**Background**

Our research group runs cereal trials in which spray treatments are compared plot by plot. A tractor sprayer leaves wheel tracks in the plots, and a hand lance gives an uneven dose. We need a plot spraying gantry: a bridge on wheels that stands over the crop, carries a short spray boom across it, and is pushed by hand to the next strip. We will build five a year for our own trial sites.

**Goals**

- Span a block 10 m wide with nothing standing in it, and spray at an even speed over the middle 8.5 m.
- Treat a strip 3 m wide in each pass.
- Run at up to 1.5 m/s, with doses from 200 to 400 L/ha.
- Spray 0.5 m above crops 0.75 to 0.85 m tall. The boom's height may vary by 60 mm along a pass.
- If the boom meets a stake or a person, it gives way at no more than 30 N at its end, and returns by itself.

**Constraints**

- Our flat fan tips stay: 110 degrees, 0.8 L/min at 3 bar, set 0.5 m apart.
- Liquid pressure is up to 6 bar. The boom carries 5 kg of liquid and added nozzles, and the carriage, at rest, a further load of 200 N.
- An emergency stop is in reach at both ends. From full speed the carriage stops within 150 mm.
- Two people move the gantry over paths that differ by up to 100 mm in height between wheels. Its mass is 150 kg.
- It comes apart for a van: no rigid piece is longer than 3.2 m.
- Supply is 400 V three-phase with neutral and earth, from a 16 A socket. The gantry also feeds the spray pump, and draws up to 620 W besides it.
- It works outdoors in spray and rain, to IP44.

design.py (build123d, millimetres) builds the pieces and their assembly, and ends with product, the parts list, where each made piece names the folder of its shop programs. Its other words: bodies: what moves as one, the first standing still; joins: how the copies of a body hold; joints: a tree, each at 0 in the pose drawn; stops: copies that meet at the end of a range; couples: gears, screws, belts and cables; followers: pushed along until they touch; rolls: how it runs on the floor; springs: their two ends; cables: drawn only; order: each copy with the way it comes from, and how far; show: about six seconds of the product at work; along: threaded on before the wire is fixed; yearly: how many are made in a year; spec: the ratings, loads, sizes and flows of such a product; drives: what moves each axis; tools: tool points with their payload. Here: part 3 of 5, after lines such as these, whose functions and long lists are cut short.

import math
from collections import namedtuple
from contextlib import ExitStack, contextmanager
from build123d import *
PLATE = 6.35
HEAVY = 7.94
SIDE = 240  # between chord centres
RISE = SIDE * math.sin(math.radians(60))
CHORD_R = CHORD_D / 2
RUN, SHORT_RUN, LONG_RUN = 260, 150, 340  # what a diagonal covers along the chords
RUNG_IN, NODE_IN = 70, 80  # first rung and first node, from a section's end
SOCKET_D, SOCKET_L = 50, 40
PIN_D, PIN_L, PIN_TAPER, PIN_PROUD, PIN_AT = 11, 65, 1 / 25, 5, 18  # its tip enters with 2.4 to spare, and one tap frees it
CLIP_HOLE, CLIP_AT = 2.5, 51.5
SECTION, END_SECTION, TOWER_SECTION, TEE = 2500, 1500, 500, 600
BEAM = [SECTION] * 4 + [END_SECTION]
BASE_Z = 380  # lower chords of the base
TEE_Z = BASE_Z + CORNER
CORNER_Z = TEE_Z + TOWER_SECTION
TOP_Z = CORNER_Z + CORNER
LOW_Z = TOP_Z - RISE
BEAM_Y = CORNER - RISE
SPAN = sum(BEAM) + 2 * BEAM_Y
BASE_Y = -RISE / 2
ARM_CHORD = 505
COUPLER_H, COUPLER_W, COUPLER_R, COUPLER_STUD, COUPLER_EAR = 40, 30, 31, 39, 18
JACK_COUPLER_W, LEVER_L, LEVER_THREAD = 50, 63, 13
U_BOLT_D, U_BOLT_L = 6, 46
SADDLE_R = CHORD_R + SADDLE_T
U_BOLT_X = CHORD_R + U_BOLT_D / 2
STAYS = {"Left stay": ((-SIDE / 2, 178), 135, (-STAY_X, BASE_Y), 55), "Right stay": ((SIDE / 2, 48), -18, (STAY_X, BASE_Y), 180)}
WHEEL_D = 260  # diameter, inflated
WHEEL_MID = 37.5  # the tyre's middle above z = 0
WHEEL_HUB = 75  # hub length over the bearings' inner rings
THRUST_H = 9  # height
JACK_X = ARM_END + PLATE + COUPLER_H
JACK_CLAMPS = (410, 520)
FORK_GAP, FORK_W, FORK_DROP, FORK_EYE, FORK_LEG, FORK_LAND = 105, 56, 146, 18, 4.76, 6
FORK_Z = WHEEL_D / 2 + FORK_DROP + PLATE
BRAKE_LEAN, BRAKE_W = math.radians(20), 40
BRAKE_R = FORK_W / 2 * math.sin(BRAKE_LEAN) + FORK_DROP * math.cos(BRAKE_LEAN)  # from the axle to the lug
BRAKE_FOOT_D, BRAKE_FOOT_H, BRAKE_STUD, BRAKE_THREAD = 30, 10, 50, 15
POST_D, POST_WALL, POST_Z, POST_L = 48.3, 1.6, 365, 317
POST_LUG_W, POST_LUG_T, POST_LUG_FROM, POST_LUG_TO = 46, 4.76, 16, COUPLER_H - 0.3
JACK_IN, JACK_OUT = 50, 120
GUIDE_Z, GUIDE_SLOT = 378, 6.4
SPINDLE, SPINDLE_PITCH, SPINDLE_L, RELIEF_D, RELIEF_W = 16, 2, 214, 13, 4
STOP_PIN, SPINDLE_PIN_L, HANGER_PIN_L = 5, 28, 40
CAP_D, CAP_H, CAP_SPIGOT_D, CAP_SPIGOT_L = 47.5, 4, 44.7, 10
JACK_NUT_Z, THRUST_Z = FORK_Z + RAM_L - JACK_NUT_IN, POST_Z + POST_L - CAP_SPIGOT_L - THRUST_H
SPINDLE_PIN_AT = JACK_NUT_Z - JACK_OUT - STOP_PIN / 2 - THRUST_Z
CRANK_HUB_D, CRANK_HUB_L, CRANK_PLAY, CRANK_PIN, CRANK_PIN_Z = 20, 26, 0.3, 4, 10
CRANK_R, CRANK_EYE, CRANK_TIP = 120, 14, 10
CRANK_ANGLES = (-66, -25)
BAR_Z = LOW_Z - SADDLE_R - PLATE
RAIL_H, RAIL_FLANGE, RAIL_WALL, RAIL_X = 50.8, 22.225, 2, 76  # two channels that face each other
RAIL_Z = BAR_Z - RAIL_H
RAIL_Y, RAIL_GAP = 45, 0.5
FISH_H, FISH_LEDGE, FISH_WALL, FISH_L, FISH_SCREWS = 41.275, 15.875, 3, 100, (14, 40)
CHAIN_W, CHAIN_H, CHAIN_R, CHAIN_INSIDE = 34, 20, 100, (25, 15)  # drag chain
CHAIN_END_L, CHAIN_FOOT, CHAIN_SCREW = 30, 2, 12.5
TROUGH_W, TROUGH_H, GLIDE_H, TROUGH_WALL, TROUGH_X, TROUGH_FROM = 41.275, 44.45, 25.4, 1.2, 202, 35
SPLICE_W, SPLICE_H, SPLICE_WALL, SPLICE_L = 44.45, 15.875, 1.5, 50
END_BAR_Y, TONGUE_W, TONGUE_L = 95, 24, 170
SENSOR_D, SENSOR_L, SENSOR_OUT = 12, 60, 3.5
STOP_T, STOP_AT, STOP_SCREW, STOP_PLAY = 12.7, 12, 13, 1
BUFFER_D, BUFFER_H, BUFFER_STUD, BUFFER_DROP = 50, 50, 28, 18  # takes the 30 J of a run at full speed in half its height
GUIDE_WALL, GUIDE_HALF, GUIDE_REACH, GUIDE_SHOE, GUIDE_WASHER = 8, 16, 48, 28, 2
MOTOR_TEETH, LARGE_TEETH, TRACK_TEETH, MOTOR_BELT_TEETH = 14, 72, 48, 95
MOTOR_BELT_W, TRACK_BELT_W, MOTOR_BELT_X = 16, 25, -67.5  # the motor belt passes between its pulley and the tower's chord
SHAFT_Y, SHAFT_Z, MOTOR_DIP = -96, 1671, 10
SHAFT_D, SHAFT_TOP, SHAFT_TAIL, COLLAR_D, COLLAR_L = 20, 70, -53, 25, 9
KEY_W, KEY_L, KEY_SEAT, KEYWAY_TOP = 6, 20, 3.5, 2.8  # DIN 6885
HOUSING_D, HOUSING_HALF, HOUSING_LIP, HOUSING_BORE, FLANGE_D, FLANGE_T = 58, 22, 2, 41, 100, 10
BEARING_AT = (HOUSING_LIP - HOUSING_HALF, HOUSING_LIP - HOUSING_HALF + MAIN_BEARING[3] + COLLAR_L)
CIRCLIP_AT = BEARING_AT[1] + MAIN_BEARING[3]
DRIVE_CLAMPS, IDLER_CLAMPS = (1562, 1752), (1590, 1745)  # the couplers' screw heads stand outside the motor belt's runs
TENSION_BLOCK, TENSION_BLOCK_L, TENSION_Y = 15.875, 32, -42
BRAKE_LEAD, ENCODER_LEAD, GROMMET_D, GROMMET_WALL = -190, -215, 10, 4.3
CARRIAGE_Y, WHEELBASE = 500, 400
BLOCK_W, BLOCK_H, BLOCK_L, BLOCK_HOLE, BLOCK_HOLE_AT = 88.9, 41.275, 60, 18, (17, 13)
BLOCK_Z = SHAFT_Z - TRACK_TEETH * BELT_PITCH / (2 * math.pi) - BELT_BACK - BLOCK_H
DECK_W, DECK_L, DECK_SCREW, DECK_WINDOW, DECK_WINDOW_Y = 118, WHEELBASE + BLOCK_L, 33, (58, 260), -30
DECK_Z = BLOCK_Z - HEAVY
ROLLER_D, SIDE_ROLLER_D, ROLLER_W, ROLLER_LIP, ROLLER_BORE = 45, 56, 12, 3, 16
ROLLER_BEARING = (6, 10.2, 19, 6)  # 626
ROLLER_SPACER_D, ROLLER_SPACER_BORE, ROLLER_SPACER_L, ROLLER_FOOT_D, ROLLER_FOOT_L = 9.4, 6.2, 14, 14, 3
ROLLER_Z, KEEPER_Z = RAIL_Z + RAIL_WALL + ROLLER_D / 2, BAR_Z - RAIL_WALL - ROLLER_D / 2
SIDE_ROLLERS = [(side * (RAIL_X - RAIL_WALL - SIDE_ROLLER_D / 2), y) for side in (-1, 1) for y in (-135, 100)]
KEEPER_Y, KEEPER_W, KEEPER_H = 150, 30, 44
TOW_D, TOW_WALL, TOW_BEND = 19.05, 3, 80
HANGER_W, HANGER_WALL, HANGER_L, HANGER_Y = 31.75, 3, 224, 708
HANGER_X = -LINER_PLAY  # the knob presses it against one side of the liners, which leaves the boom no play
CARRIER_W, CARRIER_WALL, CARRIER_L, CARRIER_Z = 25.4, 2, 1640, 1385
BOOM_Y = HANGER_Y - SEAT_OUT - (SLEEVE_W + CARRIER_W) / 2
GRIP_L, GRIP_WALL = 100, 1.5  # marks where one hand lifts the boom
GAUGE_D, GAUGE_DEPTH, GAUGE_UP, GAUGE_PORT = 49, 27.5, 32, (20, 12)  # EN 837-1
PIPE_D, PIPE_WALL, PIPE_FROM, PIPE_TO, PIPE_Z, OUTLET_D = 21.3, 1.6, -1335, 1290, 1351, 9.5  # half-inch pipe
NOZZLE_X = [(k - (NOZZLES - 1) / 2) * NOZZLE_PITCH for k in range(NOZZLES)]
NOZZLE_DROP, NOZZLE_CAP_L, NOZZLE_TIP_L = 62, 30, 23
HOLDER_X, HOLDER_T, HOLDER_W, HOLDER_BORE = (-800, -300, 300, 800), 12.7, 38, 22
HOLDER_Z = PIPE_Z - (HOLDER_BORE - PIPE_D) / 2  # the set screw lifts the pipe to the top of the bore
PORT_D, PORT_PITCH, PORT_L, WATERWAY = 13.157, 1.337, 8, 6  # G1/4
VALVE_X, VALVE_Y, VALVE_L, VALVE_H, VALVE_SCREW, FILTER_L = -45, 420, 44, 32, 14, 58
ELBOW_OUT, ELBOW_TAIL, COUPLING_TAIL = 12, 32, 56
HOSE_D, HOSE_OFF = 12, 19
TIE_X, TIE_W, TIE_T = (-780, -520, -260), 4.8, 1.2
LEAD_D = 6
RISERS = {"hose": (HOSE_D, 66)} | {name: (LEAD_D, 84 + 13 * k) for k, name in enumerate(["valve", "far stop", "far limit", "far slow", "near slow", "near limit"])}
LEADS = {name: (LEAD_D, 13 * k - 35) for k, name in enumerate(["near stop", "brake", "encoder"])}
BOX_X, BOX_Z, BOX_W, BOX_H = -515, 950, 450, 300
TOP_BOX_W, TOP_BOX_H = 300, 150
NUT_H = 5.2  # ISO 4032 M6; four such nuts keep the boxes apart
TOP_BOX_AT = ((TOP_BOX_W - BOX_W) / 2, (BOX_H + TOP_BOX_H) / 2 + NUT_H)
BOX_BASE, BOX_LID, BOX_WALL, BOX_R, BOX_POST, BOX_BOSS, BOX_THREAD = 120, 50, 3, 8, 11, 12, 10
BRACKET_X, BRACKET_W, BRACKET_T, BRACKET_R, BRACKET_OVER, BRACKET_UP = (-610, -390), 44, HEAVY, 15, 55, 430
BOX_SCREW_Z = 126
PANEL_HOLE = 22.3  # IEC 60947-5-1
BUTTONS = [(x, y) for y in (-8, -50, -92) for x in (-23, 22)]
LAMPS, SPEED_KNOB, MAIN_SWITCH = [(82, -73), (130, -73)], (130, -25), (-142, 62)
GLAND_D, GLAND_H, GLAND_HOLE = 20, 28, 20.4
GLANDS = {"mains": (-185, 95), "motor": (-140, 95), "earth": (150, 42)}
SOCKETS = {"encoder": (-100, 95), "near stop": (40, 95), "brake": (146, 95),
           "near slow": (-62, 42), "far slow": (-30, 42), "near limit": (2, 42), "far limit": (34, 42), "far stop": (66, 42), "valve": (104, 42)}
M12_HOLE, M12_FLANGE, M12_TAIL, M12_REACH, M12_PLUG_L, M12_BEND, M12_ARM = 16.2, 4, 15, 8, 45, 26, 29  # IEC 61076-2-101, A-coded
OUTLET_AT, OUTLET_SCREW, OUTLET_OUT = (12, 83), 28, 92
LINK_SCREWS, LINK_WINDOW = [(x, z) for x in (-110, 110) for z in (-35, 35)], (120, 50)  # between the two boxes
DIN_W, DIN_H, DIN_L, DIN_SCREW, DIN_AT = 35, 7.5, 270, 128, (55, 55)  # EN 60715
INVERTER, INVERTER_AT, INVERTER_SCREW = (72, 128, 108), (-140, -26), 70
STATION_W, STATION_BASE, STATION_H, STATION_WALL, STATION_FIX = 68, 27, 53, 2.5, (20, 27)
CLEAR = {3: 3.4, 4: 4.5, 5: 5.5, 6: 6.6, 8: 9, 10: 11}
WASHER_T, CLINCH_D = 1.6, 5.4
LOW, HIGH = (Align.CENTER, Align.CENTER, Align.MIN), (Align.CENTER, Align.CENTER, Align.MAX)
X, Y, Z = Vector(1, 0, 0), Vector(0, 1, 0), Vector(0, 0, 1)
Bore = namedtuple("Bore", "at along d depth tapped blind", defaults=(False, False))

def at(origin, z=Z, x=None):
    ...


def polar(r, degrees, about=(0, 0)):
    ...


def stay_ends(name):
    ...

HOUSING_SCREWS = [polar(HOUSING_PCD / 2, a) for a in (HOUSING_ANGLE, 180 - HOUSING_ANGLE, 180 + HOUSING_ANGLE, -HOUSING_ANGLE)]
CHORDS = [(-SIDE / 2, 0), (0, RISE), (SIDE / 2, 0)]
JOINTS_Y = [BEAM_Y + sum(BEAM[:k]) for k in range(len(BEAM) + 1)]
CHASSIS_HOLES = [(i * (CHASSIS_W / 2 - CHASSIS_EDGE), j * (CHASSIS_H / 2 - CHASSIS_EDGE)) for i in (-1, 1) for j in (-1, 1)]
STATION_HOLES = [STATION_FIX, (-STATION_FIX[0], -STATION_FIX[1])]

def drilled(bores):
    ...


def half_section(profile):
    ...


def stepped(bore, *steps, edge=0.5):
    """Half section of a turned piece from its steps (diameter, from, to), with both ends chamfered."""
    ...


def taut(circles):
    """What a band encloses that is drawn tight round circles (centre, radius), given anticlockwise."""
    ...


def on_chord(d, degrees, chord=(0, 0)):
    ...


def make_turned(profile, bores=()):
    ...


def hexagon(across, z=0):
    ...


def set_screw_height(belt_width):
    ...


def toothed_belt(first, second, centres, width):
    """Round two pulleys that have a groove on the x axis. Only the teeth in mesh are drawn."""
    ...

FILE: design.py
def make_track_belt():
    """Cut from the roll, with an end in each of the carriage's clamps; drawn as a closed loop."""
    return toothed_belt(TRACK_TEETH, TRACK_TEETH, SPAN - 2 * SHAFT_Y, TRACK_BELT_W)


# Bought parts: liquid

def make_nozzle_body():
    """Clamps round a pipe along x; its check valve points to -y."""
    with BuildPart() as body:
        with BuildSketch(Plane.YZ):
            Circle(PIPE_D / 2 + 5)
            with Locations((-16, 0)):
                RectangleRounded(20, 12, 2)
        extrude(amount=12, both=True)
        with Locations((0, -20, 6)):
            Cylinder(4, 3, align=LOW)  # clamp screw
        Cylinder(11, NOZZLE_DROP, align=HIGH)
        with Locations(at((0, 8, -38), -Y)):
            Cylinder(14, 30, align=LOW)
        with BuildSketch(Plane(at((0, -22, -38), -Y))):
            Circle(18)
            with PolarLocations(18.5, 8):
                Circle(2.5, mode=Mode.SUBTRACT)
        extrude(amount=18)
        with Locations(at((0, 0, 3 - NOZZLE_DROP), X)):
            Cylinder(2, 29)  # bayonet lugs
        Cylinder(4, NOZZLE_DROP, align=HIGH, mode=Mode.SUBTRACT)
        Cylinder(PIPE_D / 2, 30, rotation=(0, 90, 0), mode=Mode.SUBTRACT)
    return body.part


def make_nozzle_cap():
    with BuildPart() as cap:
        revolve(half_section([(11, 7), (15, 7), (15, -16), (11, -NOZZLE_CAP_L), (6, -NOZZLE_CAP_L), (6, -4), (7.5, -4), (7.5, 0), (11, 0)]), Axis.Z)
        with BuildSketch(Plane.YZ):
            with GridLocations(36, 0, 2, 1):
                with Locations((0, -5)):
                    RectangleRounded(10, 20, 2)  # bayonet wings
        extrude(amount=2, both=True)
        with Locations(at((0, 0, 3), X)):
            Cylinder(2, 32, mode=Mode.SUBTRACT)
    return cap.part


def make_nozzle_tip():
    end = -NOZZLE_CAP_L - NOZZLE_TIP_L
    with BuildPart() as tip:
        revolve(half_section([(4, 0), (7.5, 0), (7.5, -4), (6, -4), (6, end + 3), (4, end), (0.6, end), (0.6, end + 3), (4, end + 8)]), Axis.Z)
        with Locations((0, 0, end)):
            Box(12, 1.6, 3, mode=Mode.SUBTRACT)  # fan slit
    return tip.part


def pipe_fitting():
    with BuildPart() as fitting:
        extrude(hexagon(32, -18), amount=14)
        revolve(half_section(stepped(0, (28, -18, 8), edge=2)), Axis.Z)
        Cylinder(PIPE_D / 2, 18, align=HIGH, mode=Mode.SUBTRACT)
    return fitting.part


def make_pipe_cap():
    """Its port for the gauge opens toward +x."""
    out, up = GAUGE_PORT
    with BuildPart() as cap:
        add(pipe_fitting())
        Cylinder(11, 2 * up, align=LOW)
        with Locations(at((0, 0, up), X)):
            Cylinder(10, out, align=LOW)
        add(drilled([Bore((out, 0, up), -X, PORT_D, PORT_L + 2), Bore((out, 0, up), -X, WATERWAY, out), Bore((0, 0, 0), Z, WATERWAY + 1, up + WATERWAY)]), mode=Mode.SUBTRACT)
    return cap.part


def make_boom_gauge():
    """Stands on its stem; the dial faces -y."""
    dial = Plane((0, 10 - GAUGE_DEPTH, GAUGE_UP), X, -Y)
    with BuildPart() as gauge:
        with Locations(dial):
            Cylinder(GAUGE_D / 2, GAUGE_DEPTH, align=HIGH)
        fillet(gauge.edges().filter_by(GeomType.CIRCLE), 1.5)
        with BuildSketch(dial):
            Circle(GAUGE_D / 2 - 2.5)
            with PolarLocations(0.37 * GAUGE_D, 13, -45, 270, endpoint=True):
                Rectangle(4, 0.8, mode=Mode.SUBTRACT)  # scale
            Rectangle(0.3 * GAUGE_D, 1.5, rotation=225, align=(Align.MIN, Align.CENTER), mode=Mode.SUBTRACT)  # pointer
        extrude(amount=-1, mode=Mode.SUBTRACT)
        Box(14, 14, GAUGE_UP / 2, align=LOW)
        Cylinder(PORT_D / 2, PORT_L, align=HIGH)
    return gauge.part


def hose_tail():
    """The turn of an elbow whose port lies on z = 0, with its barb toward +x."""
    with BuildPart() as tail:
        extrude(hexagon(17), amount=ELBOW_OUT + 8)
        with Locations(at((0, 0, ELBOW_OUT), X)):
            Cylinder(4.5, ELBOW_TAIL, align=LOW)
    return tail.part


ELBOW_BORES = [Bore((0, 0, ELBOW_OUT + WATERWAY / 2 + 1), -Z, WATERWAY + 1, 2 * ELBOW_OUT + PORT_L), Bore((0, 0, ELBOW_OUT), X, WATERWAY, ELBOW_TAIL)]


def make_pipe_elbow():
    with BuildPart() as elbow:
        add(pipe_fitting())
        add(hose_tail())
        add(drilled(ELBOW_BORES), mode=Mode.SUBTRACT)
    return elbow.part


def make_hose_elbow():
    with BuildPart() as elbow:
        add(hose_tail())
        Cylinder(PORT_D / 2, PORT_L, align=HIGH)
        add(drilled(ELBOW_BORES), mode=Mode.SUBTRACT)
    return elbow.part


def make_hose_coupling():
    """An elbow whose barb pulls out when the sleeve is drawn back; drawn as one piece."""
    with BuildPart() as coupling:
        add(make_hose_elbow())
        with Locations(at((0, 0, ELBOW_OUT), X)):
            add(make_turned(stepped(WATERWAY, (19, 12, COUPLING_TAIL - 18), (9, COUPLING_TAIL - 18, COUPLING_TAIL))))
    return coupling.part


def make_hose_tie():
    """Round the boom's carrier and the hose in front of it."""
    half, (y, z) = CARRIER_W / 2, polar(HOSE_D / 2, 130, (-HOSE_OFF, 0))
    with BuildPart() as tie:
        with BuildSketch(Plane.YZ):
            with BuildLine():
                Polyline((y, -z), (-half, -half), (half, -half), (half, half), (-half, half), (y, z))
                ThreePointArc((y, z), (-HOSE_OFF - HOSE_D / 2, 0), (y, -z))
            bundle = make_face()
            offset(amount=TIE_T)
            with Locations((half + 3, 0)):
                Rectangle(5, 7)  # lock
            add(bundle, mode=Mode.SUBTRACT)
        extrude(amount=TIE_W / 2, both=True)
    return tie.part


def chord_tie(cables):
    """Round a chord and the outermost of the cables that lie on it."""
    circles = [((0, 0), CHORD_R)] + [(on_chord(d, degrees), d / 2 + 0.1) for d, degrees in cables]
    with BuildPart() as tie:
        with BuildSketch():
            add(taut([(centre, r + TIE_T) for centre, r in circles]))
            with Locations((0, -CHORD_R - 3)):
                Rectangle(7, 5)  # lock
            add(taut(circles), mode=Mode.SUBTRACT)
        extrude(amount=TIE_W / 2, both=True)
    return tie.part


def make_riser_tie():
    return chord_tie([RISERS[name] for name in ("hose", "far limit", "far slow", "near slow", "near limit")])


def make_loom_tie():
    return chord_tie([RISERS[name] for name in ("hose", "far limit", "far slow")])


def make_lead_tie():
    return chord_tie(LEADS.values())


def make_stop_tie():
    return chord_tie([(LEAD_D, 0)])


def make_arm_tie():
    """Round the tow arm and the valve's lead on its side."""
    circles = [((0, 0), TOW_D / 2), ((0, (TOW_D + LEAD_D) / 2), LEAD_D / 2 + 0.1)]
    with BuildPart() as tie:
        with BuildSketch():
            add(taut([(centre, r + TIE_T) for centre, r in circles]))
            with Locations((0, -TOW_D / 2 - 3)):
                Rectangle(7, 5)  # lock
            add(taut(circles), mode=Mode.SUBTRACT)
        extrude(amount=TIE_W / 2, both=True)
    return tie.part


def make_chain_end():
    """Its foot lies on z = 0; the chain leaves toward -y."""
    with BuildPart() as bracket:
        with BuildSketch(Plane.XZ.offset(CHAIN_END_L)):
            with Locations((0, CHAIN_H / 2)):
                Rectangle(CHAIN_W, CHAIN_H)
                Rectangle(*CHAIN_INSIDE, mode=Mode.SUBTRACT)
        extrude(amount=-CHAIN_H)
        with BuildSketch():
            Rectangle(CHAIN_W, 2 * (CHAIN_END_L - CHAIN_H))
            with GridLocations(2 * CHAIN_SCREW, 0, 2, 1):
                Circle(CLEAR[4] / 2, mode=Mode.SUBTRACT)
        extrude(amount=CHAIN_FOOT)
    return bracket.part


def make_grommet():
    return make_turned(stepped(LEAD_D, (GROMMET_D + 2, -GROMMET_WALL - 2, -GROMMET_WALL), (GROMMET_D, -GROMMET_WALL, 0), (GROMMET_D + 4, 0, 1.5)))


def make_spray_valve():
    """Ports along y; the coil hangs down."""
    with BuildPart() as valve:
        Box(28, VALVE_L, VALVE_H)
        with BuildSketch(Plane.XY.offset(-VALVE_H / 2)):
            RectangleRounded(36, 30, 6)
        extrude(amount=-42)
        with Locations((18, 0, -38)):
            Box(28, 28, 28, align=(Align.MIN, Align.CENTER, Align.CENTER))  # plug, EN 175301-803 A
        add(drilled([Bore((0, j * VALVE_L / 2, 0), Y * -j, PORT_D, PORT_L + 2) for j in (-1, 1)] + [Bore((0, j * VALVE_SCREW, VALVE_H / 2), -Z, 4, 8) for j in (-1, 1)]), mode=Mode.SUBTRACT)
        Cylinder(WATERWAY / 2, VALVE_L, rotation=(90, 0, 0), mode=Mode.SUBTRACT)
    return valve.part


def make_line_filter():
    """Its male outlet points to -y; the bowl hangs down."""
    with BuildPart() as strainer:
        with Locations(at((0, 0, 0), Y)):
            Cylinder(11, FILTER_L, align=LOW)
            Cylinder(PORT_D / 2, PORT_L, align=HIGH)
        with Locations((0, FILTER_L / 2 + 2, 0)):
            add(make_turned(stepped(0, (34, -125, -30), (42, -30, -14), (36, -14, 6), edge=5)))
        add(drilled([Bore((0, FILTER_L, 0), -Y, PORT_D, PORT_L + 2), Bore((0, FILTER_L, 0), -Y, WATERWAY, FILTER_L + PORT_L)]), mode=Mode.SUBTRACT)
    return strainer.part


REGULATOR_PORTS = [Bore((x, y, 24), along, PORT_D, PORT_L + 2) for x, y, along in [(-26, 0, X), (26, 0, -X), (0, -33, Y)]]


def make_regulator():
    """Its back lies on z = 0; inlet and outlet along x, return below, gauge in front, setting knob above."""
    with BuildPart() as regulator:
        with BuildSketch():
            RectangleRounded(52, 66, 5)
        extrude(amount=40)
        with Locations((0, 0, 40)):
            add(make_turned(stepped(0, (14, -1, 10), (50, 10, 36), edge=1)))
        with Locations(at((0, 33, 22), Y)):
            add(make_turned(stepped(0, (30, -2, 40), (36, 40, 66), edge=2)))
        add(drilled(REGULATOR_PORTS + [Bore((26, 0, 24), -X, WATERWAY, 52), Bore((0, -33, 24), Y, WATERWAY - 1, 33)] + [Bore((x, y, 0), Z, 4, 10) for x, y in STATION_HOLES]), mode=Mode.SUBTRACT)
    return regulator.part


# Bought parts: electrics

def lid_posts(width, height):
    return [(i * (width / 2 - BOX_POST), j * (height / 2 - BOX_POST)) for i in (-1, 1) for j in (-1, 1)]


def box_half(width, height, depth, bosses=()):
    """A tray that opens to +z, with a post in each corner."""
    with BuildPart() as half:
        with BuildSketch():
            RectangleRounded(width, height, BOX_R)
        extrude(amount=depth)
        fillet(half.edges().group_by(Axis.Z)[0], 3)
        chamfer(half.edges().group_by(Axis.Z)[-1], 1.2)
        with BuildSketch(Plane.XY.offset(BOX_WALL)):
            Rectangle(width - 2 * BOX_WALL, height - 2 * BOX_WALL)
            with Locations(*lid_posts(width, height)):
                Rectangle(2 * (BOX_POST - BOX_WALL), 2 * (BOX_POST - BOX_WALL), mode=Mode.SUBTRACT)
        extrude(amount=depth, mode=Mode.SUBTRACT)
        for x, y in bosses:
            with Locations((x, y, BOX_BOSS)):
                Cylinder(6, BOX_BOSS - BOX_WALL, align=HIGH)
                Cylinder(2, BOX_THREAD, align=HIGH, mode=Mode.SUBTRACT)
    return half.part


def make_control_box():
    with BuildPart() as box:
        add(box_half(BOX_W, BOX_H, BOX_BASE, CHASSIS_HOLES))
        add(drilled([Bore((x, y, BOX_BASE), -Z, 6, 14) for x, y in lid_posts(BOX_W, BOX_H)]
                    + [Bore((x - BOX_X, j * BOX_SCREW_Z, 0), Z, CLEAR[6], BOX_WALL) for x in BRACKET_X for j in (-1, 1)]
                    + [Bore((x, -BOX_H / 2, z), Y, GLAND_HOLE, BOX_WALL) for x, z in GLANDS.values()]
                    + [Bore((x, -BOX_H / 2, z), Y, M12_HOLE, BOX_WALL) for x, z in SOCKETS.values()]
                    + [Bore((TOP_BOX_AT[0] + x, BOX_H / 2, BOX_BASE / 2 + z), -Y, CLEAR[6], BOX_WALL) for x, z in LINK_SCREWS]
                    + [Bore((BOX_W / 2, OUTLET_AT[0] + j * OUTLET_SCREW, OUTLET_AT[1]), -X, CLEAR[4] if j else GLAND_D, BOX_WALL) for j in (-1, 0, 1)]), mode=Mode.SUBTRACT)
        with Locations((TOP_BOX_AT[0], BOX_H / 2, BOX_BASE / 2)):
            Box(LINK_WINDOW[0], 3 * BOX_WALL, LINK_WINDOW[1], mode=Mode.SUBTRACT)
    return box.part


def make_supply_box():
    with BuildPart() as box:
        add(box_half(TOP_BOX_W, TOP_BOX_H, BOX_BASE, [(-DIN_SCREW, 0), (DIN_SCREW, 0)]))
        add(drilled([Bore((x, y, BOX_BASE), -Z, 6, 14) for x, y in lid_posts(TOP_BOX_W, TOP_BOX_H)]
                    + [Bore((x, -TOP_BOX_H / 2, BOX_BASE / 2 + z), Y, CLEAR[6], BOX_WALL) for x, z in LINK_SCREWS]), mode=Mode.SUBTRACT)
        with Locations((0, -TOP_BOX_H / 2, BOX_BASE / 2)):
            Box(LINK_WINDOW[0], 3 * BOX_WALL, LINK_WINDOW[1], mode=Mode.SUBTRACT)
    return box.part


def box_lid(width, height, holes=()):
    """Its face lies on z = 0, its rim below."""
    with BuildPart() as lid:
        add(box_half(width, height, BOX_LID), rotation=(180, 0, 0))
        with Locations(*lid_posts(width, height)):
            CounterBoreHole(CLEAR[6] / 2, 7.2, 2)
        for place in holes:
            with Locations(place):
                Hole(PANEL_HOLE / 2)
    return lid.part


def make_control_lid():
    return box_lid(BOX_W, BOX_H, [*BUTTONS, *LAMPS, SPEED_KNOB, MAIN_SWITCH])


def make_supply_lid():
    return box_lid(TOP_BOX_W, TOP_BOX_H)


def make_lid_screw():
    with BuildPart() as screw:
        revolve(half_section(stepped(0, (6, -BOX_LID - 10, 0), (14, 0, 4))), Axis.Z)
        with Locations((0, 0, 4)):
            Box(14, 1.6, 4, mode=Mode.SUBTRACT)
    return screw.part


def make_gland():
    with BuildPart() as gland:
        revolve(half_section(stepped(0, (GLAND_D, -8, 0), (22, 0, GLAND_H), edge=1)), Axis.Z)
        extrude(hexagon(24), amount=6)
        extrude(hexagon(24, 9), amount=11)
        Hole(HOSE_D / 2 + 0.2)
    return gland.part


def make_mains_gland():
    """A bar and two screws clamp the cord behind the seal."""
    with BuildPart() as gland:
        add(make_gland())
        with BuildSketch(Plane.XY.offset(GLAND_H)):
            RectangleRounded(30, 16, 3)
            Circle(5, mode=Mode.SUBTRACT)
        extrude(amount=9)
        with Locations(*[at((side * 10, 8, GLAND_H + 4.5), Y) for side in (-1, 1)]):
            Cylinder(3, 4)
    return gland.part


def make_lead_socket():
    with BuildPart() as socket:
        revolve(half_section(stepped(0, (16, -M12_TAIL, 0), (20, 0, M12_FLANGE))), Axis.Z)
        with Locations((0, 0, M12_FLANGE)):
            Cylinder(6, M12_REACH + 1, align=HIGH, mode=Mode.SUBTRACT)
    return socket.part


def make_lead_plug():
    return make_turned(stepped(0, (12, -M12_REACH, 0), (15, 0, 8), (13, 8, 26), (9, 26, M12_PLUG_L - M12_REACH)))


def make_sensor_plug():
    """Screws over the sensor's end; its lead leaves toward +x."""
    with BuildPart() as plug:
        revolve(half_section(stepped(0, (15, 0, 12), (13, 12, M12_BEND + 6))), Axis.Z)
        with Locations(at((0, 0, M12_BEND), X)):
            Cone(5.5, 4.5, M12_ARM, align=LOW)
        Cylinder(SENSOR_D / 2, M12_REACH, align=LOW, mode=Mode.SUBTRACT)
    return plug.part


def make_din_rail():
    with BuildPart() as rail:
        with BuildSketch(Plane.YZ):
            Polygon((0, 0), (13.5, 0), (13.5, DIN_H - 1), (DIN_W / 2, DIN_H - 1), (DIN_W / 2, DIN_H), (12.5, DIN_H), (12.5, 1), (0, 1), align=None)
            mirror(about=Plane.YZ)
        extrude(amount=DIN_L / 2, both=True)
        with GridLocations(2 * DIN_SCREW, 0, 2, 1):
            Hole(CLEAR[4] / 2)
    return rail.part


def make_din_module(width, height, depth, poles):
    """A device whose foot clips round the rail's lips, with a row of terminal screws on each shoulder."""
    shoulder = depth - 16
    with BuildPart() as module:
        with BuildSketch(Plane.YZ):
            with Locations((0, 4)):
                Rectangle(height, shoulder - 4, align=(Align.CENTER, Align.MIN))
                Rectangle(height / 2, depth - 4, align=(Align.CENTER, Align.MIN))
            Rectangle(DIN_W - 4, 2 * DIN_H, mode=Mode.SUBTRACT)
            with Locations((0, DIN_H - 0.5)):
                Rectangle(DIN_W, 1, mode=Mode.SUBTRACT)
        extrude(amount=width / 2, both=True)
        with Locations((0, 0, shoulder)):
            with GridLocations(width / poles, 0.78 * height, poles, 2):
                Cylinder(2, 8, mode=Mode.SUBTRACT)
    return module.part

def make_inverter():
    width, height, depth = INVERTER
    with BuildPart() as inverter:
        Box(width, height, depth, align=LOW)
        Box(width, 2 * INVERTER_SCREW + 12, 3, align=LOW)
        with Locations((0, 0, 18)):
            with GridLocations(8, 0, 8, 1):
                Box(5, height, 26, mode=Mode.SUBTRACT)  # heat sink
        with Locations((0, 35, depth)):
            Box(44, 20, 2, mode=Mode.SUBTRACT)  # display
        with GridLocations(0, 2 * INVERTER_SCREW, 1, 2):
            Hole(CLEAR[4] / 2)
    return inverter.part


BARREL = [(0, -42), (9, -42), (9, -18), (11, -18), (11, 0), (14.75, 0)]  # of a 22 mm panel device


def make_push_button():
    return make_turned([*BARREL, (14.75, 9), (12.5, 11), (11.4, 11), (11.4, 8), (11, 8), (11, 10.5), (0, 10.5)])


def make_signal_lamp():
    return make_turned([*BARREL, (14.75, 5), (13, 5), (12, 11), (8, 12), (0, 12)])


def make_speed_knob():
    with BuildPart() as knob:
        revolve(half_section([*BARREL[:-1], (19, 0), (19, 4), (14, 5), (13, 26), (0, 26)]), Axis.Z)
        with Locations((0, 7, 26)):
            Box(1.5, 12, 1.5, mode=Mode.SUBTRACT)
    return knob.part


def make_main_switch():
    with BuildPart() as switch:
        revolve(half_section([*BARREL, (14.75, 10), (0, 10)]), Axis.Z)
        with BuildSketch():
            RectangleRounded(48, 48, 3)
        extrude(amount=5)
        with BuildSketch():
            SlotOverall(34, 9, rotation=90)
        extrude(amount=25)
    return switch.part


def make_panel_nut():
    with BuildPart() as nut:
        with BuildSketch():
            Circle(14)
            with PolarLocations(14, 12):
                Circle(1, mode=Mode.SUBTRACT)
            Circle(11, mode=Mode.SUBTRACT)
        extrude(amount=5)
    return nut.part


def make_pump_socket():
    """Its back lies on z = 0; it opens toward -y."""
    with BuildPart() as socket:
        Box(70, 80, OUTLET_OUT + 34, align=LOW)
        fillet(socket.edges().filter_by(Axis.Y).group_by(Axis.Z)[-1], 24)
        add(drilled([Bore((0, j * OUTLET_SCREW, 0), Z, 4, 10) for j in (-1, 1)]), mode=Mode.SUBTRACT)
    return socket.part


def make_pump_socket_cover():
    return make_turned(stepped(0, (58, 0, 66), (64, 66, 76), edge=1))


def make_mains_plug():
    with BuildPart() as plug:
        revolve(half_section([(0, 0), (13, 0), (15, 16), (27, 34), (28, 92), (31, 92), (31, 100), (28, 100), (28, 137), (25.5, 137), (25.5, 100), (0, 100)]), Axis.Z)
        with Locations((0, 0, 100)):
            with PolarLocations(13.25, 5):  # IEC 60309, 16 A
                Cylinder(2.5, 34, align=LOW)
    return plug.part


def make_stop_station_base():
    with BuildPart() as base:
        with BuildSketch():
            RectangleRounded(STATION_W, STATION_W, 5)
        extrude(amount=STATION_BASE)
        offset(amount=-STATION_WALL, openings=base.faces().sort_by(Axis.Z)[-1])
        with Locations(*STATION_HOLES):
            Hole(CLEAR[4] / 2)
        add(drilled([Bore((0, -STATION_W / 2, STATION_BASE / 2 + 1), Y, GLAND_D, STATION_WALL)]), mode=Mode.SUBTRACT)
    return base.part


def make_stop_station_lid():
    with BuildPart() as lid:
        with BuildSketch(Plane.XY.offset(STATION_BASE)):
            RectangleRounded(STATION_W, STATION_W, 5)
        extrude(amount=STATION_H - STATION_BASE)
        offset(amount=-STATION_WALL, openings=lid.faces().sort_by(Axis.Z)[0])
        fillet(lid.edges().group_by(Axis.Z)[-1], 2)
        with Locations((0, 0, STATION_H)):
            Cylinder(14.75, 11, align=LOW)
            Box(30, 30, STATION_H - 8, align=HIGH)  # two NC contact blocks
    return lid.part


def make_stop_button():
    with BuildPart() as head:
        with Locations((0, 0, STATION_H + 20)):
            Cylinder(20, 19, align=LOW)
            fillet(head.edges().group_by(Axis.Z)[-1], 9)
            Cylinder(9, 9, align=HIGH)
    return head.part


def make_sensor():
    return make_turned(stepped(0, (SENSOR_D, 0, SENSOR_L)))


# Where each copy lies, what it is joined to, and how it gets there

PLACES, BODIES, ORDER = {}, {"frame": []}, [[]]
JOINS, JOINTS, COUPLES, STOPS, FOLLOWERS, SPRINGS = [], [], [], [], [], []
NEAR, FAR = Location(), Location((0, SPAN, 0), (0, 0, 180))


def point(frame, local=(0, 0, 0)):
    return (frame * Pos(local)).position


def way(frame, local=Z):
    return (point(frame, local) - frame.position).normalized()


def put(piece, place, body=None):
    PLACES.setdefault(piece, []).append(place)
    copy = f"{piece}-{len(PLACES[piece])}"
    if body:
        BODIES.setdefault(body, []).append(copy)
    return copy


def fit(copies, direction=None, travel=40, **words):
    step = {"put": [copies] if isinstance(copies, str) else copies, **words}
    ORDER[-1].append(step | {"from": direction.normalized(), "travel": travel} if direction else step)
    return copies


def drive_in(piece, places, body=None, travel=40):
    """Screws, nuts and the like, each along its own axis."""
    return fit([put(piece, place, body) for place in places], way(places[0]), travel)


def join(kind, copy, *others):
    JOINS.extend([copy, other, kind] for other in others)
    return copy


@contextmanager
def group(name, direction=None, travel=40, **words):
    ORDER.append([])
    yield
    steps = ORDER.pop()
    ORDER[-1].append({"group": name, "steps": steps})
    fit("@" + name, direction, travel, **words)


def hinge(name, on, place, **words):
    JOINTS.append({"name": name, "type": "hinge", "on": on, "moves": name, "at": place.position, "axis": way(place), **words})


def slide(name, on, place, ends, stops, **words):
    JOINTS.append({"name": name, "type": "slide", "on": on, "moves": name, "at": place.position, "axis": way(place), "range": ends, **words})
    STOPS.extend({"joint": name, "at": end, "between": pair} for end, pair in zip(ends, stops))


def node(k, y=0):
    """On chord k of a truss that runs along y, apex up."""
    return Vector(CHORDS[k % 3][0], y, CHORDS[k % 3][1])


def outward(k):
    return (node(k) - Z * (RISE / 3)).normalized()


def rungs(*places):
    return [(face, y, y) for y in places for face in range(3)]


def lattice(frame, chords, braces, mouths):
    """Three chords, braces (face, y on its first chord, y on the next) and sockets, TIG welded in a jig.

    The sockets come last, pinned on the jig's own cones, which place and clock them alike on every section.
    """
    kinds = {0: "Rung", RUN: "Diagonal", SHORT_RUN: "Short diagonal", LONG_RUN: "Long diagonal"}
    faces = [[], [], []]
    for face, y0, y1 in braces:
        a, b = sorted([node(face, y0), node(face + 1, y1)], key=lambda p: p.Y)
        along = (b - a).normalized()
        brace = put(kinds[round(abs(y1 - y0))], frame * at((a + b) / 2, Y - along * along.Y, along))
        faces[face].append(join("weld", brace, chords[face], chords[(face + 1) % 3]))
    fit(chords[0])
    fit(faces[0], way(frame, node(1) - node(0)))
    fit(chords[1], way(frame, node(1) - node(0)))
    fit(faces[2], way(frame, outward(2) - outward(1)))
    fit(faces[1], way(frame, X))
    fit(chords[2], way(frame, outward(2)))
    for y in mouths:
        inward = -Y if y else Y
        fit([join("weld", put("Socket", frame * at(node(k, y), inward, outward(k))), chords[k]) for k in range(3)], way(frame, -inward))
    return chords


def straight_chords(frame, piece):
    return [put(piece, frame * at(node(k, SOCKET_L), Y)) for k in range(3)]


def section(frame, piece, length, run, both_ends=True):
    bays = (length - 2 * NODE_IN) // run
    pitch = (length - 2 * NODE_IN) / bays
    zigzag = [(face, NODE_IN + (k + 0.5) * pitch - (-1) ** k * run / 2, NODE_IN + (k + 0.5) * pitch + (-1) ** k * run / 2) for k in range(bays) for face in range(3)]
    return lattice(frame, straight_chords(frame, piece), rungs(RUNG_IN, length - RUNG_IN) + zigzag, [0, length][:1 + both_ends])


def pin_joint(frame, side):
    for k in range(3):
        middle = node(k, side * PIN_AT)
        socket = next(f"Socket-{n}" for n, seat in enumerate(PLACES["Socket"], 1) if (point(seat, Z * PIN_AT) - point(frame, middle)).length < 1)
        place = frame * at(middle + outward(k) * (SOCKET_D / 2), outward(k), outward(k).cross(Y) * -side)
        pin = join("press", drive_in("Truss pin", [place], travel=PIN_L)[0], socket)  # it grips only in the last millimetre of its taper
        fit(join("snap", put("R-clip", place * Pos(0, 0, -CLIP_AT)), pin), way(place, -X), 25)


@contextmanager
def coupled(name, frame):
    """What is built inside is pushed onto three cones at the frame's origin, from +y, and pinned."""
    fit([put("Cone", frame * at(node(k), Y, outward(k))) for k in range(3)], way(frame, Y))
    pin_joint(frame, -1)
    with group(name, way(frame, Y)):
        yield frame
    pin_joint(frame, 1)


def close_coupler(place, saddle, tube, strap=None, nut="Wing nut"):
    """Strap and bolt swing on rivets in the saddle; the strap is laid on as a loose part."""
    strap = strap or drive_in("Coupler strap", [place])[0]
    drive_in(nut, [place * Pos(COUPLER_STUD, 0, COUPLER_EAR) * Rot(0, 0, 90 if nut == "Wing nut" else 180)], travel=22)
    join("clamp", tube, saddle, strap)


def coupler(place, tube, aside=False):
    strap = fit(put("Coupler strap", place), path=[way(place) * 16, way(place, Z + X) * 30, way(place, X) * 100] if aside else [way(place) * 56])
    close_coupler(place, fit(put("Coupler saddle", place), way(place, -Z), 65), tube, strap)


def coupler_screws(places, through):
    return drive_in("Cap screw M10x20", [place * at((0, 0, -COUPLER_H - through), -Z) for place in places], travel=25)


@contextmanager
def u_bolted(seats, tubes, through, path=None):
    """What is fitted inside goes over the legs of U-bolts. Each seat lies where a plate touches its saddle, z away from the tube and x across it."""
    places = [seat * at((0, 0, -SADDLE_R), -Z, X) for seat in seats]
    fit([join("clamp", put("U-bolt", place), tube) for place, tube in zip(places, tubes)], path=path or [way(places[0]) * 75])
    fit([put("U-bolt saddle", place) for place in places], way(seats[0]), U_BOLT_L)
    yield
    drive_in("Lock nut M6", [seat * Pos(side * U_BOLT_X, 0, through) for seat in seats for side in (-1, 1)], travel=20)


def tee_piece(end, name):
    frame = end * Location((-TEE / 2, BASE_Y, BASE_Z), (0, 0, -90))
    middle = ((TEE - SHORT_RUN) / 2, (TEE + SHORT_RUN) / 2)
    braces = [(0, *middle), (2, *middle), (1, NODE_IN, NODE_IN + SHORT_RUN), (1, TEE - NODE_IN, TEE - NODE_IN - SHORT_RUN)]
    chords = lattice(frame, straight_chords(frame, "Tee chord"), rungs(RUNG_IN, TEE - RUNG_IN) + braces, [0, TEE])
    with group(f"{name} tee legs", Z, 300):
        frame = end * at((0, 0, TEE_Z), -Y, -X)
        legs = [put("Tee leg", frame * at(node(k, SOCKET_L), X if k == 1 else -X, Y)) for k in range(3)]
        lattice(frame, legs, rungs(RUNG_IN) + [(face, NODE_IN + 20, NODE_IN + 20 + SHORT_RUN) for face in range(3)], [0])
    join("weld", chords[0], legs[0], legs[2])
    join("weld", chords[2], legs[1])
    return legs


def corner_block(end, name):
    """Gives the level chords, then the upright ones."""
    def leg(frame, braces):
        chords = [put("Outer corner chord" if k == 1 else "Inner corner chord", frame * at(node(k, SOCKET_L), Y, Z)) for k in range(3)]
        return lattice(frame, chords, rungs(RUNG_IN) + braces, [0])
    first = NODE_IN + COUPLER_W + 2
    level = leg(end * Location((0, BEAM_Y, LOW_Z), (0, 0, 180)), [(0, first, first + RUN), (1, first + RUN, first)])
    with group(f"{name} corner leg", way(end, -Y - Z)):
        upright = leg(end * at((0, 0, CORNER_Z), -Y, X), [])
    JOINS.extend([a, b, "weld"] for a, b in zip(level, upright[::-1]))
    return level, upright


def jack(frame, crank_angle):
    """The frame lies on the ground under the post, with x toward the base."""
    n = len(PLACES.get("Jack post", [])) + 1
    leg, crank, wheel, top = f"jack {n}", f"crank {n}", f"wheel {n}", POST_Z + POST_L
    axle, thrust = frame * at((0, 0, WHEEL_D / 2), -Y, X), frame * Pos(0, 0, THRUST_Z)
    crown = fit(put("Fork crown", frame * Pos(0, 0, FORK_Z - PLATE), leg))
    join("weld", crown, *fit([put("Fork leg", axle * Pos(0, 0, z), leg) for z in (FORK_GAP / 2, -FORK_GAP / 2 - FORK_LEG)], -Z))
    brake = frame * Pos(0, 0, WHEEL_D / 2) * Rot(0, -math.degrees(BRAKE_LEAN), 0) * Pos(0, 0, BRAKE_R)
    join("weld", fit(put("Brake lug", brake, leg), way(frame, -X)), crown)
    ram = join("weld", fit(put("Jack ram", frame * Pos(0, 0, FORK_Z), leg), Z), crown)
    nut = join("weld", fit(put("Jack nut", frame * Pos(0, 0, JACK_NUT_Z), leg), Z), ram)
    spindle = drive_in("Jack spindle", [thrust], crank, SPINDLE_L)[0]
    stop = join("press", drive_in("Spindle pin", [thrust * at((SPINDLE_PIN_L / 2, 0, SPINDLE_PIN_AT), X, Y)], crank)[0], spindle)  # through the ram's slot
    bearing = thrust * at((0, 0, THRUST_H), -Z)
    fit([put("Thrust shaft washer", bearing, crank), put("Thrust balls", bearing, f"cage {n}"), put("Thrust housing washer", bearing)], Z, 60)
    with group(f"post {n}", Z, 2 * SPINDLE_L):
        post = fit(put("Jack post", frame * Pos(0, 0, POST_Z)))
        join("weld", fit(put("Jack cap", frame * Pos(0, 0, top)), Z), post)
        join("weld", drive_in("Guide nut", [frame * at((POST_D / 2, 0, GUIDE_Z), X, Y)])[0], post)
        join("weld", fit(put("Post lug", frame * Pos(0, 0, JACK_CLAMPS[1] - JACK_COUPLER_W / 2 - POST_LUG_T)), way(frame, X)), post)
    drive_in("Button screw M6x12", [frame * at((POST_D / 2 + NUT_H, 0, GUIDE_Z), X)])
    seat = frame * Pos(0, 0, top + CAP_H + CRANK_PLAY)
    turned = seat * Pos(0, 0, CRANK_HUB_L) * Rot(0, 0, crank_angle)
    with group(f"handle {n}", Z):
        hub = fit(put("Crank hub", seat, crank))
        join("weld", fit(put("Crank arm", turned, crank), Z), hub)
        drive_in("Crank knob", [turned * Pos(CRANK_R, 0, PLATE)], crank)
    join("press", drive_in("Spring pin", [seat * at((CRANK_HUB_D / 2, 0, CRANK_PIN_Z), X, Z)], crank)[0], hub, spindle)
    fit(put("Brake foot", brake, leg), way(brake, -Z), BRAKE_STUD + 5)
    drive_in("Wing nut", [brake * Pos(0, 0, PLATE) * Rot(0, 0, 90)], leg, BRAKE_STUD)  # locks the screw
    drive_in("Brake knob", [brake * Pos(0, 0, BRAKE_STUD - BRAKE_THREAD)], leg)
    with group(f"wheel set {n}", way(frame, X), WHEEL_D):  # from the side away from the brake
        hub = axle * Pos(0, 0, -WHEEL_MID)
        fit([put(piece, hub, wheel) for piece in ("Wheel rim", "Wheel tyre", "Wheel tube")] + [put("Wheel bearings", hub, leg)])  # their outer rings turn with the rim
        drive_in("Axle", [axle * Pos(0, 0, -FORK_GAP / 2)], leg, FORK_GAP)
        for side in (Z, -Z):
            drive_in("Axle spacer", [axle * at(side * (WHEEL_HUB / 2), side)], leg)
    for side in (Z, -Z):
        drive_in("Hex screw M10x20", [axle * at(side * (FORK_GAP / 2 + FORK_LEG), side)], leg)
    hinge(crank, "frame", seat, range=[-JACK_IN * 360 / SPINDLE_PITCH, JACK_OUT * 360 / SPINDLE_PITCH])
    slide(leg, "frame", frame * at((0, 0, POST_Z), -Z), (-JACK_IN, JACK_OUT), [[nut, spindle], [nut, stop]])
    hinge(f"cage {n}", "frame", bearing)
    hinge(wheel, leg, at(axle.position, Y))
    COUPLES.append({"follows": leg, "drive": crank, "ratio": SPINDLE_PITCH / 360, "between": [nut, spindle]})
    return post


def base_arm(end, name, side):
    with coupled(name, end * Location((side * TEE / 2, BASE_Y, BASE_Z), (0, 0, -90 * side))) as frame:
        chords = section(frame, "Arm chord", TOWER_SECTION, LONG_RUN, both_ends=False)
        join("weld", fit(put("End plate", frame * at((0, SOCKET_L + ARM_CHORD + PLATE, 0), -Y, X)), way(frame, Y)), *chords)
    clamps = [end * at((side * JACK_X, BASE_Y, z), X * side, Y) for z in JACK_CLAMPS]
    saddles = drive_in("Jack coupler saddle", clamps)
    coupler_screws(clamps, PLATE)
    with group(f"{name} jack", way(frame, Y), 300):
        post = jack(end * Location((side * JACK_X, BASE_Y, 0), (0, 0, 90 + 90 * side)), CRANK_ANGLES[side > 0] - 90 - 90 * side)
    for place, saddle in zip(clamps, saddles):
        close_coupler(place, saddle, post, drive_in("Jack coupler strap", [place])[0], "Clamping lever")
    return chords


def stay(name, beam_chord, base_chord):
    top, top_angle, bottom, bottom_angle = STAYS[name]
    low, high = stay_ends(name)
    along = (high - low).normalized()
    clamps = [at((*top, LOW_Z), Z, X), at((*bottom, BASE_Z + RISE), -Z, Y * math.copysign(1, bottom[0]))]
    coupler(clamps[0], beam_chord)
    coupler(clamps[1], base_chord, aside=True)
    with group(name.lower(), X * bottom[0], 150):
        tube = fit(put(name, at(low, along, along * along.Z - Z)))
        join("weld", tube, fit(put("Stay foot", Location(high, (0, 0, top_angle + 180))), Z), fit(put("Stay foot", Location(low - Z * PLATE, (0, 0, bottom_angle + 180))), -Z))
    for place in clamps:
        coupler_screws([place], PLATE)


def lock_pulley(place, belt_width, bore, body):
    drive_in("Set screw M5x8", [place * at((0, bore / 2 - KEY_SEAT + KEY_W + 8, set_screw_height(belt_width)), Y)], body, 12)


def belt_end(end, body, plate, shaft, keys, chord):
    """Plate, bearing housing, shaft and track pulley, alike at the driven end and at the idler."""
    clamps = [end * at((0, -RISE, z), X, -Y) for z in (DRIVE_CLAMPS if end is NEAR else IDLER_CLAMPS)]
    seat = end * DRIVE_SEAT
    for place in clamps:
        coupler(place, chord)
    with group(f"{body} plate", path=[way(end, -X), way(end, -Y) * 46, way(end, -X) * 250]):
        plate = fit(put(plate, seat * Pos(0, 0, -HEAVY)))
        if end is FAR:
            join("weld", drive_in("Tension block", [seat * at((TENSION_Y - SHAFT_Y, 0, -HEAVY - TENSION_BLOCK / 2), -Z, X)])[0], plate)
        with group(f"{body} cartridge", way(seat), 80):
            shaft = fit(put(shaft, seat, body))
            outer = []
            for z, side in zip(BEARING_AT, (-Z, Z)):
                rings = fit([put("Shaft bearing inner ring", seat * Pos(0, 0, z), body), put("Shaft bearing outer ring", seat * Pos(0, 0, z))], way(seat, side), 80)
                join("press", rings[0], shaft)
                outer.append(rings[1])
            housing = join("press", fit(put("Bearing housing", seat), way(seat, -Z), 90), *outer)
            join("snap", drive_in("Circlip", [seat * Pos(0, 0, CIRCLIP_AT)], travel=60)[0], housing)
        drive_in("Washer M6", [seat * at((x, y, -HEAVY), -Z) for x, y in HOUSING_SCREWS])
        drive_in("Cap screw M6x20", [seat * at((x, y, -HEAVY - WASHER_T), -Z) for x, y in HOUSING_SCREWS])
        drive_in("Key", [seat * at((0, SHAFT_D / 2 - KEY_SEAT, z), Y, Z) for z in keys], body)
        if end is NEAR:
            drive_in("Large pulley", [LARGE_PULLEY], body)
            lock_pulley(LARGE_PULLEY, MOTOR_BELT_W, SHAFT_D, body)
        else:
            drive_in("Nut M6", [TENSIONER * Pos(0, 0, TENSION_Y + TENSION_BLOCK / 2)])
            drive_in("Hex screw M6x50", [TENSIONER * Pos(0, 0, SHAFT_Y + HOUSING_D / 2 + 50)], travel=55)
    coupler_screws(clamps, HEAVY)
    fit(put("Track pulley", seat * Pos(0, 0, COUPLER_H), body), path=[way(seat) * 62, way(end, -Y) * 14, way(seat) * 200])
    lock_pulley(seat * Pos(0, 0, COUPLER_H), TRACK_BELT_W, SHAFT_D, body)
    hinge(body, "frame", at(seat.position, X))


def mid_bay(k, bay):
    length = BEAM[k] - 2 * NODE_IN
    return JOINTS_Y[k] + NODE_IN + (bay + 0.5) * length / (length // RUN)


def belt_guide(k, bay):
    """Goes in through the nearest triangle that is open at the top."""
    clamp, side = Pos(0, mid_bay(k, bay), TOP_Z), X if bay % 2 else -X
    saddle = fit(put("Coupler saddle", clamp), path=[Z * -33, X * SIDE])
    close_coupler(clamp, saddle, BEAM_CHORDS[k][1])
    fit(put("Belt guide", clamp * Pos(0, 0, -COUPLER_H)), path=[side * 8 - Z * 2, side * 36 - Y * (RUN / 2 + 16), side * SIDE])
    drive_in("Washer M10", [clamp * at((0, 0, -COUPLER_H - GUIDE_WALL), -Z)], travel=20)
    coupler_screws([clamp], GUIDE_WALL + GUIDE_WASHER)


def roller(piece, place, through=0):
    """Screwed into a block, or through a slot to a lock nut."""
    body = f"roller {len(PLACES.get('Roller spacer', [])) + 1}"
    drive_in("Roller spacer", [place], "carriage")
    with group(f"{body} with bearing", way(place)):
        tyre = fit(put(piece, place * Pos(0, 0, ROLLER_SPACER_L - ROLLER_LIP), body))
        rings = fit([put("Roller bearing inner ring", place * Pos(0, 0, ROLLER_SPACER_L), "carriage"), put("Roller bearing outer ring", place * Pos(0, 0, ROLLER_SPACER_L), body)], way(place))
        join("snap", drive_in("Roller circlip", [place * Pos(0, 0, ROLLER_SPACER_L + ROLLER_BEARING[3])], body)[0], tyre)
    join("press", rings[1], tyre)
    drive_in("Cap screw M6x40" if through else "Cap screw M6x35", [place * Pos(0, 0, ROLLER_SPACER_L + ROLLER_BEARING[3])], "carriage", 45)
    if through:
        drive_in("Washer M6", [place * at((0, 0, -through), -Z)], "carriage", 20)
        drive_in("Lock nut M6", [place * at((0, 0, -through - WASHER_T), -Z)], "carriage", 20)
    hinge(body, "carriage", place)


def chain_end(place, through, screw, body=None):
    fit(put("Chain end", place, body), path=[Y * -10, Z * 60])
    drive_in(screw, [place * Pos(side * CHAIN_SCREW, 0, CHAIN_FOOT) for side in (-1, 1)], body)
    drive_in("Lock nut M4", [place * at((side * CHAIN_SCREW, 0, -through), -Z) for side in (-1, 1)], body, 15)


def carriage():
    deck = fit(put("Carriage deck", Pos(0, CARRIAGE_Y, DECK_Z), "carriage"))
    join("weld", fit(put("Hanger", Pos(HANGER_X, HANGER_Y, DECK_Z - HANGER_L), "carriage"), -Z), deck)
    arm = join("weld", fit(put("Tow arm", TOW_ARM, "carriage"), -Z), deck)
    join("weld", arm, *drive_in("Chain seat", [MOVING_END * Pos(0, 0, -PLATE)], "carriage"))
    lugs = [at((side * (BLOCK_W / 2 - PLATE), CARRIAGE_Y + KEEPER_Y, BLOCK_Z), X * side, Z) for side in (-1, 1)]
    join("weld", deck, *fit([put("Keeper lug", place, "carriage") for place in lugs], Z))
    for lug in lugs:
        roller("Roller", lug * Pos(KEEPER_Z - BLOCK_Z, 0, PLATE), PLATE)
    drive_in("Axle block", AXLE_BLOCKS, "carriage")
    drive_in("Cap screw M6x20", [block * at((side * DECK_SCREW, 0, -HEAVY), -Z) for block in AXLE_BLOCKS for side in (-1, 1)], "carriage")
    for block in AXLE_BLOCKS:
        for side in (-1, 1):
            roller("Roller", block * at((side * BLOCK_W / 2, 0, ROLLER_Z - BLOCK_Z), X * side))
    for x, y in SIDE_ROLLERS:
        roller("Side roller", Pos(x, CARRIAGE_Y + y, BLOCK_Z), HEAVY)
    chain_end(MOVING_END, PLATE, "Button screw M4x14", "carriage")
    with group("valve and filter", -Z):
        fit(put("Spray valve", Pos(VALVE), "carriage"))
        fit(put("Line filter", Pos(VALVE + Y * (VALVE_L / 2)), "carriage"), Y)
        for place in VALVE_ELBOWS:
            drive_in("Hose elbow", [place], "carriage")
    drive_in("Button screw M4x14", [Pos(VALVE_X, VALVE_Y + side * VALVE_SCREW, BLOCK_Z) for side in (-1, 1)], "carriage")


def trough(k, start, bars):
    """The lengths of trough in section k, welded to the bars (y, copy) directly or on packers."""
    lengths = []
    for name, begin, end, lift in TROUGHS[k]:
        under = [(y, bar) for y, bar in bars if begin < y - start < end]
        seats = [join("weld", *drive_in("Trough packer", [Pos(TROUGH_X, y, BAR_Z + PLATE)]), bar) if lift else bar for y, bar in under]
        lengths.append(join("weld", *drive_in(name, [at((TROUGH_X, start + begin, BAR_Z + PLATE + lift), Z, Y)]), *seats, *lengths))
        if k and not begin:
            join("weld", fit(put("Trough splice", at((TROUGH_X, start - SPLICE_L / 2, BAR_Z + PLATE + lift - SPLICE_WALL), Z, Y)), -Z), lengths[0])


def track_ladder(k, chords):
    """Two rails and the trough, welded to cross bars that are bolted under one beam section."""
    kind = {0: "near", len(BEAM) - 1: "far"}.get(k, "middle")
    start, middle = RAIL_Y if kind == "near" else JOINTS_Y[k] + RAIL_GAP / 2, RAIL_Z + RAIL_H / 2
    end, corner = (NEAR, NEAR_CORNER) if kind == "near" else (FAR, FAR_CORNER)
    places = [y for y in BARS_Y if JOINTS_Y[k] < y < JOINTS_Y[k + 1]]
    with ExitStack() as bolts:
        bolts.enter_context(u_bolted([at((side * SIDE / 2, y, BAR_Z + PLATE), -Z, X) for y in places for side in (-1, 1)], chords[::2] * len(places), PLATE))
        if kind != "middle":
            bolts.enter_context(u_bolted([end * at((side * SIDE / 2, END_BAR_Y, BAR_Z + PLATE), -Z, X) for side in (1, -1)], corner[::2], PLATE, [Z * 19, way(end, -Y) * 22, Z * 6, way(end, -Y) * 5, Z * 120]))
            places.append(point(end, Y * END_BAR_Y).Y)
        with group(f"track {k + 1}", -Z, 100):
            rails = [put(f"{kind.title()} rail", at((side * RAIL_X, start, middle), X * -side, Y)) for side in (-1, 1)]
            bars = [put("Sensor bar" if y in dict(SENSOR_BARS.values()) else "Cross bar", Pos(0, y, BAR_Z)) for y in places]
            fit(rails[0])
            fit(bars, Z)
            fit(rails[1], -Z)
            for bar in bars:
                join("weld", bar, *rails)
            trough(k, start, list(zip(places, bars)))
            if k == FEED_SECTION:
                chain_end(FIXED_END, TROUGH_WALL, "Button screw M4x10")
            if kind != "near":
                for side, rail in zip((-1, 1), rails):
                    join("weld", fit(put("Fish plate", at((side * (RAIL_X + FISH_WALL), JOINTS_Y[k], RAIL_Z - FISH_WALL), Z, Y * side)), X * side), rail)
            if kind != "middle":
                stop = end * at((0, RAIL_Y + STOP_AT - STOP_T / 2, middle), Y, -X)
                fit(put("End stop", stop), way(end, -Y))
                drive_in("Buffer", [stop * Pos(0, -BUFFER_DROP, STOP_T)])
                for side in (-1, 1):
                    drive_in("Button screw M6x16", [stop * at((side * RAIL_X, j * STOP_SCREW, STOP_T / 2), X * side) for j in (-1, 1)])
    if kind != "near":
        for side in (-1, 1):
            fit([put("Button screw M5x12", at((side * (RAIL_X - RAIL_WALL), JOINTS_Y[k] - y, middle), X * -side)) for y in FISH_SCREWS], path=[X * -side * 45, Z * -60])
            drive_in("Lock nut M5", [at((side * (RAIL_X + FISH_WALL), JOINTS_Y[k] - y, middle), X * side) for y in FISH_SCREWS], travel=15)


def spray_line(body):
    pipe_at = Pos(0, BOOM_Y, PIPE_Z)
    pipe = fit(put("Spray pipe", pipe_at, body))
    join("glue", fit(put("Boom grip", pipe_at * at(X * (-GRIP_L / 2), X), body), X, PIPE_TO + GRIP_L), pipe)
    for x in sorted([*NOZZLE_X, *HOLDER_X], key=abs):
        if x in HOLDER_X:
            fit(put("Pipe holder", at((x - HOLDER_T / 2, BOOM_Y, HOLDER_Z), X, Y), body), X * x, 30 - PIPE_FROM - abs(x))
            drive_in("Set screw M5x8", [pipe_at * at((x, 0, -PIPE_D / 2 - 8), -Z)], body)
        else:  # a nozzle's clamp hinges open round the pipe; slid on from the end
            outlet = pipe_at * Pos(x, 0, -NOZZLE_DROP)
            nozzle = [put("Nozzle body", pipe_at * Pos(x, 0, 0), body), put("Nozzle cap", outlet, body), put("Nozzle tip", outlet, body)]
            join("clamp", fit(nozzle, X * x, 30 - PIPE_FROM - abs(x))[0], pipe)
    cap = pipe_at * at((PIPE_TO, 0, 0), X, Z)
    join("crimp", pipe, *drive_in("Pipe elbow", [PIPE_INLET], body), *drive_in("Pipe cap", [cap], body))
    drive_in("Boom gauge", [pipe_at * Pos(PIPE_TO + GAUGE_PORT[1], 0, GAUGE_PORT[0])], body)  # the pressure at the nozzles is set by it
